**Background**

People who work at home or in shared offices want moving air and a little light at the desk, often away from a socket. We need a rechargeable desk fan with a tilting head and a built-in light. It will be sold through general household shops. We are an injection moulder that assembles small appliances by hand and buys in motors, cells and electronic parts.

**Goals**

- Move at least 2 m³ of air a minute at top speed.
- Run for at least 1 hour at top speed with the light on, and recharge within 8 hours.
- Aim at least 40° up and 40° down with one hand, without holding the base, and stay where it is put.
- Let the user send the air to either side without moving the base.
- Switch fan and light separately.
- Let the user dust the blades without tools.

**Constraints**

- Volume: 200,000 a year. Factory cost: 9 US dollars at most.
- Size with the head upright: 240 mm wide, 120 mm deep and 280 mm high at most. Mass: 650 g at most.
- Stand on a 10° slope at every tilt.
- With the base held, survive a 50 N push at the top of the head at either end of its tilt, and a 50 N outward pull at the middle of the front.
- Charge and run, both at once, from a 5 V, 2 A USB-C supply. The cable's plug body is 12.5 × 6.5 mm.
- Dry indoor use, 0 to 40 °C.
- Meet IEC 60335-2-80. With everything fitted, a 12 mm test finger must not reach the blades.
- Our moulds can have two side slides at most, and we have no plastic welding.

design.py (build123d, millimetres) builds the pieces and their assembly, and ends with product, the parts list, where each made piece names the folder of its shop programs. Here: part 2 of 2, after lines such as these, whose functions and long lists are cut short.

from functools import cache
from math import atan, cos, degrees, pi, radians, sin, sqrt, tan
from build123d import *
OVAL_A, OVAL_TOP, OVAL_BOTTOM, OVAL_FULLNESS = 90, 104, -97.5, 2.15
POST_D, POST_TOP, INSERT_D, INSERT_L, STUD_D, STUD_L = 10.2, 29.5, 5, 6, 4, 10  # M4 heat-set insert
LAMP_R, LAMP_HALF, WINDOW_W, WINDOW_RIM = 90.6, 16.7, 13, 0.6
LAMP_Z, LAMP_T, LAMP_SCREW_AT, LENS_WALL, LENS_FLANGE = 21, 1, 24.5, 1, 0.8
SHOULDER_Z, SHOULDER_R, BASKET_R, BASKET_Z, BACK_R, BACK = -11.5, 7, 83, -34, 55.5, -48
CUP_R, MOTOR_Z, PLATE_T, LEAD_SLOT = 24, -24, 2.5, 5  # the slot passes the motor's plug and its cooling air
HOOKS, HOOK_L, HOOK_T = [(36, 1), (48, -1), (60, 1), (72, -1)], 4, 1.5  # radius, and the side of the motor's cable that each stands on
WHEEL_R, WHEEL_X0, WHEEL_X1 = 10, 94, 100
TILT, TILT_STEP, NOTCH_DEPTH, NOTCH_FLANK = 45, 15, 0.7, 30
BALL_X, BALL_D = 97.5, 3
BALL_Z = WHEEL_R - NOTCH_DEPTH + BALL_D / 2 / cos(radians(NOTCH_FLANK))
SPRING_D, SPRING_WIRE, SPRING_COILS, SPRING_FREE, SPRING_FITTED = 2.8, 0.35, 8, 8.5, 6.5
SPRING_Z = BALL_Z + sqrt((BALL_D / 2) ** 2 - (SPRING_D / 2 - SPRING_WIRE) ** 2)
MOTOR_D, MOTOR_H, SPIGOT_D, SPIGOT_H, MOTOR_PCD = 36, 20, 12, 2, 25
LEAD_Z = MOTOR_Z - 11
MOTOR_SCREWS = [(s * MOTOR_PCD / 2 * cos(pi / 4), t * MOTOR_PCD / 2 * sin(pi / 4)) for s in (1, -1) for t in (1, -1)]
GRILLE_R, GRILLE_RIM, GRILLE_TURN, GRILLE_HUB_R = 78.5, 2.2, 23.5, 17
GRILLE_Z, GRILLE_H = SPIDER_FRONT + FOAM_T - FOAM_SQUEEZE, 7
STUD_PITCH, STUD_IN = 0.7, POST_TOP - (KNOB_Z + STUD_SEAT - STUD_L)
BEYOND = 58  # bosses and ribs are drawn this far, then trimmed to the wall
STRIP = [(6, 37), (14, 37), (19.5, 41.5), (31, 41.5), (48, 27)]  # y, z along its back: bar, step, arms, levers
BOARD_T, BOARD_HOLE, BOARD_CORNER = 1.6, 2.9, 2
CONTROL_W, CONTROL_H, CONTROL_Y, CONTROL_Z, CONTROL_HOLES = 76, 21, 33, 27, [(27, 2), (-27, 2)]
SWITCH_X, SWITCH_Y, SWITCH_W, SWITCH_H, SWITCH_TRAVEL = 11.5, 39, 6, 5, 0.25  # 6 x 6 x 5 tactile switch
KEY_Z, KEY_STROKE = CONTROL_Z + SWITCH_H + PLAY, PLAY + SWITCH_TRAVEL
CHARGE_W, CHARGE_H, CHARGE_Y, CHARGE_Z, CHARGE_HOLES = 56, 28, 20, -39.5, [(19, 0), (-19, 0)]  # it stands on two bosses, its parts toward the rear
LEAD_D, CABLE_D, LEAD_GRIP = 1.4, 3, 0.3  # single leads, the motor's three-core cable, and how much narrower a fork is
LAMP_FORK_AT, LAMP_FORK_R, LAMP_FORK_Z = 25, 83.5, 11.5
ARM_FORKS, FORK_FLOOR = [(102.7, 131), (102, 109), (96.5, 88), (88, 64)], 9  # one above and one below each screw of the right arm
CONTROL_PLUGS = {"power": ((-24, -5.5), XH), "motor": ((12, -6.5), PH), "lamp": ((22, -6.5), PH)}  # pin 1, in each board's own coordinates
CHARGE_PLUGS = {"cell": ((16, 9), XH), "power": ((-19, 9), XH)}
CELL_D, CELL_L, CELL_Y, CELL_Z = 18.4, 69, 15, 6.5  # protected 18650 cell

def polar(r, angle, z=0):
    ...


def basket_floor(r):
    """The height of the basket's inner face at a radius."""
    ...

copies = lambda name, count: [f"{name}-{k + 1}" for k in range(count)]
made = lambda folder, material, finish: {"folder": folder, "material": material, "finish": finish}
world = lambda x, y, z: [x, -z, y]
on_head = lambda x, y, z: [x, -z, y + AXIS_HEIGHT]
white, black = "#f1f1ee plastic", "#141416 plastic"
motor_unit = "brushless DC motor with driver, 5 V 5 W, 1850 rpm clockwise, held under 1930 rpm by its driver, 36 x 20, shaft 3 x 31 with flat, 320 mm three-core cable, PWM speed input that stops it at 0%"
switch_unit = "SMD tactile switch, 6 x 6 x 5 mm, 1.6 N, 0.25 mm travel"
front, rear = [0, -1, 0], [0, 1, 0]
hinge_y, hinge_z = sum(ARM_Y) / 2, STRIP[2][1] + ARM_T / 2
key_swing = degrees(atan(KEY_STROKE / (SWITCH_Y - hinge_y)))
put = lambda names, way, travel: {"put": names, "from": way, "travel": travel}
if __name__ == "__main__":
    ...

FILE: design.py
    def lead(colour, in_head, in_cradle):
        stations = [("head", on_head(*p)) for p in in_head] + [("cradle", world(*p)) for p in in_cradle]
        points = [Vector(p) for _, p in stations]
        ways = [((b - p).normalized() if b != p else Vector()) + ((p - a).normalized() if a != p else Vector())
                for a, p, b in zip(points[:1] + points, points, points[1:] + points[-1:])]
        return {"d": LEAD_D, "finish": f"{colour} plastic", "through": [[body, p, list(way.normalized())] for (body, p), way in zip(stations, ways)]}

    def control_pin(plug, k):
        (x, y), (pitch, height) = CONTROL_PLUGS[plug]
        return [(x + k * pitch, CONTROL_Y + y, CONTROL_Z - BOARD_T - out) for out in (height + 3, 0)]

    def charge_pin(plug, k):
        (x, y), (pitch, height) = CHARGE_PLUGS[plug]
        return [(-x - k * pitch, CHARGE_Y + y, CHARGE_Z + BOARD_T + out) for out in (height + 3, 0)]

    def down_arm(aside, z):
        """From the right trunnion through the arm's forks, where the motor's cable holds the lamp's two leads under it."""
        return [(102.7 + aside, 144, z - 4), *[(x + aside, y, z) for x, y in ARM_FORKS], (72 + aside, 46, z), (40, 36 - aside, z)]

    # Leads; those that lie behind the grille are pale
    hooked = [(r + HOOK_L / 2, 0, basket_floor(r + HOOK_L / 2) + CABLE_D / 2 + 0.2) for r, _ in HOOKS]
    gripped = [(x, 0, z) for x, z in ((80.5, -29.5), (84.3, -17), (86, -4), (OVAL_A, -1.5), (WHEEL_X1 - 1, -1.5))]
    leads = []
    for k in range(3):  # plus, minus and speed: the cores of the motor's cable, drawn without their common sheath
        lift, aside, _ = polar((CABLE_D - LEAD_D) / 2, 120 * (k - 1))
        run = [(x - 0.6 * lift, aside, z + 0.8 * lift) for x, _, z in [(MOTOR_D / 2 + 2, 0, LEAD_Z), (27, 0, LEAD_Z - 5), *hooked, *gripped]]
        leads.append(lead("light grey", run, down_arm(aside, FORK_FLOOR - LEAD_D - CABLE_D / 2 - lift) + control_pin("motor", k)))
    for k, colour in enumerate(("red", "black")):  # lamp, and from board to board: plus, minus
        aside = (k - 0.5) * LEAD_D
        run = [polar(LAMP_FORK_R, angle, z + k * LEAD_D) for angle, z in ((62, 14), (45, 13), (LAMP_FORK_AT, LAMP_FORK_Z + 1.5 * LEAD_D), (8, 3))]
        leads.append(lead("white", [polar(LAMP_R + 2 * aside, 69, LAMP_Z - LAMP_T), *run, (OVAL_A - 1, aside, 1.5), (WHEEL_X1 - 1, aside, 1.5)],
                          down_arm(aside, FORK_FLOOR - LEAD_D / 2) + control_pin("lamp", k)))
        # The leads to the charge board are 150 long, so that they are plugged while the halves lie side by side; the slack folds in behind the cell
        slack = [(x, y + k * LEAD_D, z) for x, y, z in ((-14, 30, 4), (20, 30, -2), (24, 22, -12), (4, 12, -12), (6, 16, -22))]
        leads.append(lead(colour, [], control_pin("power", k)[::-1] + slack + charge_pin("power", k)))
    for k, colour in enumerate(("red", "black", "white")):
        slack = [(x, y + k * LEAD_D, z) for x, y, z in ((-CELL_L / 2, 20, CELL_Z - 1), (-38, 27, 2), (-28, 33, -4), (4, 34, -10), (-2, 20, -10), (-22, 12, -12), (-24, 20, -20))]
        leads.append(lead(colour, [], slack + charge_pin("cell", k)))

    product = {
        "name": "Rechargeable desk fan with light bar",
        "yearly": 200000,
        "pieces": {
            "Cradle front": made("cradle_front", "ABS", white),
            "Cradle rear": made("cradle_rear", "ABS", white),
            "Key strip": made("key_strip", "ABS", black),
            "Detent spring": made("detent_spring", "stainless steel 304", "stainless steel"),
            "Bezel": made("bezel", "ABS", "aluminium paint"),  # satin silver
            "Rear shell": made("rear_shell", "ABS", white),
            "Motor cover": made("motor_cover", "ABS", white),
            "Impeller": made("impeller", "PP", "#dcdad5 plastic"),
            "Grille": made("grille", "ABS", "#ecebe4 plastic"),
            "Knob": made("knob", "ABS", black),
            "Knob label": made("label", "PET", "#e4eaee plastic"),
            "Lens": made("lens", "PC", "clear"),
            "Foam pad": made("foam_pad", "foam", "black foam"),  # self-adhesive EVA
            "Thrust washer": made("thrust_washer", "foam", "black foam"),  # self-adhesive EVA
            "Control board": made("control_board", "FR4", "green"),
            "Charge board": made("charge_board", "FR4", "green"),
            "LED lamp": {"bought": "COB LED light strip, curved, 3 V 1.5 W, on aluminium board", "material": "aluminium", "finish": "#d6d21c plastic", "grams": 4},
            "Motor": {"bought": motor_unit, "material": "aluminium and copper", "finish": "aluminium", "grams": 62,
                      "threads": [{"male": False, "d": 3, "pitch": 0.5, "from": [*at, 0], "to": [*at, -4]} for at in MOTOR_SCREWS]},
            "Motor shaft": {"bought": motor_unit, "material": "steel", "finish": "steel", "grams": 2.4},
            "Switch": {"bought": switch_unit, "material": "pa6", "finish": "black plastic", "grams": 0.25},
            "Switch plunger": {"bought": switch_unit, "material": "pom", "finish": "grey plastic", "grams": 0.03},
            "USB socket": {"bought": "USB-C receptacle, upright, 16 contacts, 7.5 high, 5 V 3 A", "material": "stainless steel", "finish": "nickel", "grams": 0.7},
            "Cell": {"bought": "lithium-ion cell 18650, 3.7 V 2.6 Ah, with protection board, NTC thermistor and three 150 mm leads", "material": "steel", "finish": "#2a62c8 plastic", "grams": 48},
            "Insert": {"bought": "INSERT M4x6"},
            "Detent ball": {"bought": "BALL 3"},
            "Stud": {"bought": "ISO4017 M4x10"},
            "Foot": {"bought": "FOOT 8x2.2"},
            "Motor screw": {"bought": "pan head screw M3 x 6 with nylon locking patch", "material": "steel", "finish": "zinc steel", "grams": 0.7,
                            "threads": [{"male": True, "d": 3, "pitch": 0.5, "from": [0, 0, 0], "to": [0, 0, -6]}]},
            "Lamp screw": {"bought": "TAPPING 2.2x6"},
            "Key screw": {"bought": "TAPPING 2.6x8"},
            "Board screw": {"bought": "TAPPING 2.6x8"},
            "Cover screw": {"bought": "TAPPING 2.6x8"},
            "Charge screw": {"bought": "TAPPING 2.6x8"},
            "Head screw": {"bought": "TAPPING 2.6x10"},
            "Cradle screw": {"bought": "TAPPING 2.6x10"},
        },

        "bodies": {
            "cradle": ["Cradle front-1"],
            "head": ["Bezel-1", "Rear shell-1", "Motor cover-1", "Lens-1", "LED lamp-1", "Motor-1", "Insert-1", "Thrust washer-1",
                     *copies("Motor screw", 4), *copies("Cover screw", 2), *copies("Lamp screw", 2), *copies("Head screw", 4)],
            "rotor": ["Motor shaft-1", "Impeller-1"],
            "grille": ["Grille-1"],
            "knob": ["Knob-1", "Stud-1", "Knob label-1"],
            "fan switch": ["Switch plunger-1"], "light switch": ["Switch plunger-2"],
            "right ball": ["Detent ball-1"], "left ball": ["Detent ball-2"],
        },
        "joins": [
            ["Impeller-1", "Motor shaft-1", "press"],  # the fit centres and holds, the flat drives
            ["Insert-1", "Bezel-1", "press"],  # heat-set: its knurl, 0.4 over the hole and not drawn, melts into the post
            ["Knob-1", "Stud-1", "overmould"], ["Knob label-1", "Knob-1", "glue"],
            ["Foam pad-1", "Cradle front-1", "glue"], ["Thrust washer-1", "Bezel-1", "glue"],
            ["USB socket-1", "Charge board-1", "solder"], *[[name, "Control board-1", "solder"] for name in copies("Switch", 2)],
            *[[name, half, "glue"] for name, half in zip(copies("Foot", 4), ["Cradle rear-1", "Cradle front-1"] * 2)],
        ],
        "joints": [
            {"name": "tilt", "type": "hinge", "on": "cradle", "moves": "head", "at": on_head(0, 0, 0), "axis": [-1, 0, 0], "range": [-TILT, TILT],
             "holds_by": ["Detent ball-1", "Rear shell-1"]},  # the second ball holds the left wheel alike
            {"name": "spin", "type": "hinge", "on": "head", "moves": "rotor", "at": on_head(0, 0, MOTOR_Z), "axis": rear},
            {"name": "knob", "type": "screw", "on": "head", "moves": "knob", "at": on_head(0, 0, POST_TOP), "axis": front, "pitch": STUD_PITCH,
             "range": [0, round(360 * STUD_IN / STUD_PITCH)], "comes_out": True},
            {"name": "louvres", "type": "hinge", "on": "head", "moves": "grille", "at": on_head(0, 0, GRILLE_Z), "axis": front, "after": {"knob": 360},
             "holds_by": ["Thrust washer-1", "Grille-1"]},  # one turn back eases the washer
            *[{"name": f"{side} switch", "type": "slide", "on": "cradle", "moves": f"{side} switch", "at": world(s * SWITCH_X, SWITCH_Y, KEY_Z), "axis": rear, "range": [0, SWITCH_TRAVEL]}
              for side, s in (("fan", -1), ("light", 1))],
            *[{"name": f"{side} ball", "type": "slide", "on": "cradle", "moves": f"{side} ball", "at": on_head(s * BALL_X, 0, BALL_Z), "axis": front, "range": [0, WHEEL_R + BALL_D / 2 - BALL_Z]}
              for side, s in (("right", 1), ("left", -1))],
        ],
        "limbs": [{"name": f"{side} key", "of": "Key strip-1", "box": [[min(s, 24 * s), hinge_y, CONTROL_Z - 1], [max(s, 24 * s), STRIP[-1][0] + 1, BEYOND]],
                   "at": world(s * SWITCH_X, hinge_y, hinge_z), "axis": [-1, 0, 0], "range": [0, key_swing]} for side, s in (("fan", -1), ("light", 1))],
        "stops": [{"joint": "tilt", "at": s * TILT, "between": ["Rear shell-1", "Cradle rear-1"]} for s in (1, -1)],
        "followers": [*[{"joint": f"{side} switch", "between": [f"Switch plunger-{k}", f"{side} key"], "toward": -1} for k, side in ((1, "fan"), (2, "light"))],
                      *[{"joint": f"{side} ball", "between": [f"Detent ball-{k}", "Rear shell-1"], "toward": -1} for k, side in ((1, "right"), (2, "left"))]],
        "springs": [{"copy": f"Detent spring-{k}", "from": ["cradle", on_head(s * BALL_X, 0, SPRING_Z + SPRING_FITTED)], "to": [f"{side} ball", on_head(s * BALL_X, 0, SPRING_Z)]}
                    for k, side, s in ((1, "right", 1), (2, "left", -1))],
        "cables": leads,
        "spec": {"size": [216, 102, 254], "grams": 591, "volts": 3.7, "watts": 7.4, "run_hours": 1.3,
                 "flows": [{"of": "air", "bar": 0, "in": on_head(*polar(45, 120, BACK + 1)), "out": on_head(*polar(45, 85.3 + GRILLE_TURN, GRILLE_Z + GRILLE_H - 1)), "bore": 4}],
                 "loads": [{"joint": "tilt", "newtons": 50}, {"on": "Knob-1", "newtons": 50, "way": front}]},
        "order": [
            put(["Cradle front-1"], front, 60),
            put(["Key strip-1"], rear, 60),
            put(["Key screw-1"], rear, 50),
            {"group": "controls", "steps": [put(["Control board-1"], rear, 10), put(["Switch-1", "Switch plunger-1"], front, 10), put(["Switch-2", "Switch plunger-2"], front, 10)]},
            put(["@controls"], rear, 40),
            put(copies("Board screw", 2), rear, 40),
            put(["Foam pad-1"], rear, 30),
            put(["Cell-1"], rear, 30),
            put(copies("Detent spring", 2), rear, 30),
            put(copies("Detent ball", 2), rear, 30),
            {"group": "head", "steps": [
                put(["Rear shell-1"], rear, 60), put(["Motor-1", "Motor shaft-1"], rear, 50), put(copies("Motor screw", 4), front, 40),
                put(["Motor cover-1"], rear, 15), put(copies("Cover screw", 2), rear, 20), put(["Impeller-1"], front, 50),
                {"group": "bezel", "steps": [put(["Bezel-1"], front, 40), put(["Insert-1"], front, 15), put(["Lens-1"], rear, 40),
                                             put(["LED lamp-1"], rear, 40), put(copies("Lamp screw", 2), rear, 40)]},
                put(["@bezel"], front, 40), put(copies("Head screw", 4), rear, 60)]},
            put(["@head"], rear, 90),
            {"group": "back", "steps": [
                put(["Cradle rear-1"], rear, 60), {"group": "charger", "steps": [put(["Charge board-1"], front, 10), put(["USB socket-1"], rear, 10)]},
                put(["@charger"], front, 60), put(copies("Charge screw", 2), front, 60)]},
            put(["@back"], rear, 90),
            put(copies("Cradle screw", 6), rear, 80),
            put(copies("Foot", 4), [0, 0, -1], 10),
            put(["Thrust washer-1"], front, 20),
            put(["Grille-1"], front, 20),
            {"group": "knob", "steps": [put(["Stud-1"], front, 20), put(["Knob-1"], front, 20), put(["Knob label-1"], front, 10)]},
            put(["@knob"], front, 25),
        ],
        "show": [
            {"move": {"light key": key_swing}, "seconds": 0.2}, {"light": True, "move": {"light key": 0, "fan key": key_swing}, "seconds": 0.3},
            {"move": {"fan key": 0, "spin": 720}, "seconds": 1, "steady": True},
            {"move": {"tilt": TILT, "spin": 1800}, "seconds": 1.5, "steady": True},
            {"move": {"tilt": 0, "spin": 2520}, "seconds": 1, "steady": True},
            {"move": {"knob": 360, "spin": 2880}, "seconds": 0.5, "steady": True},
            {"move": {"louvres": 180, "spin": 3960}, "seconds": 1.5, "steady": True},
        ],
    }
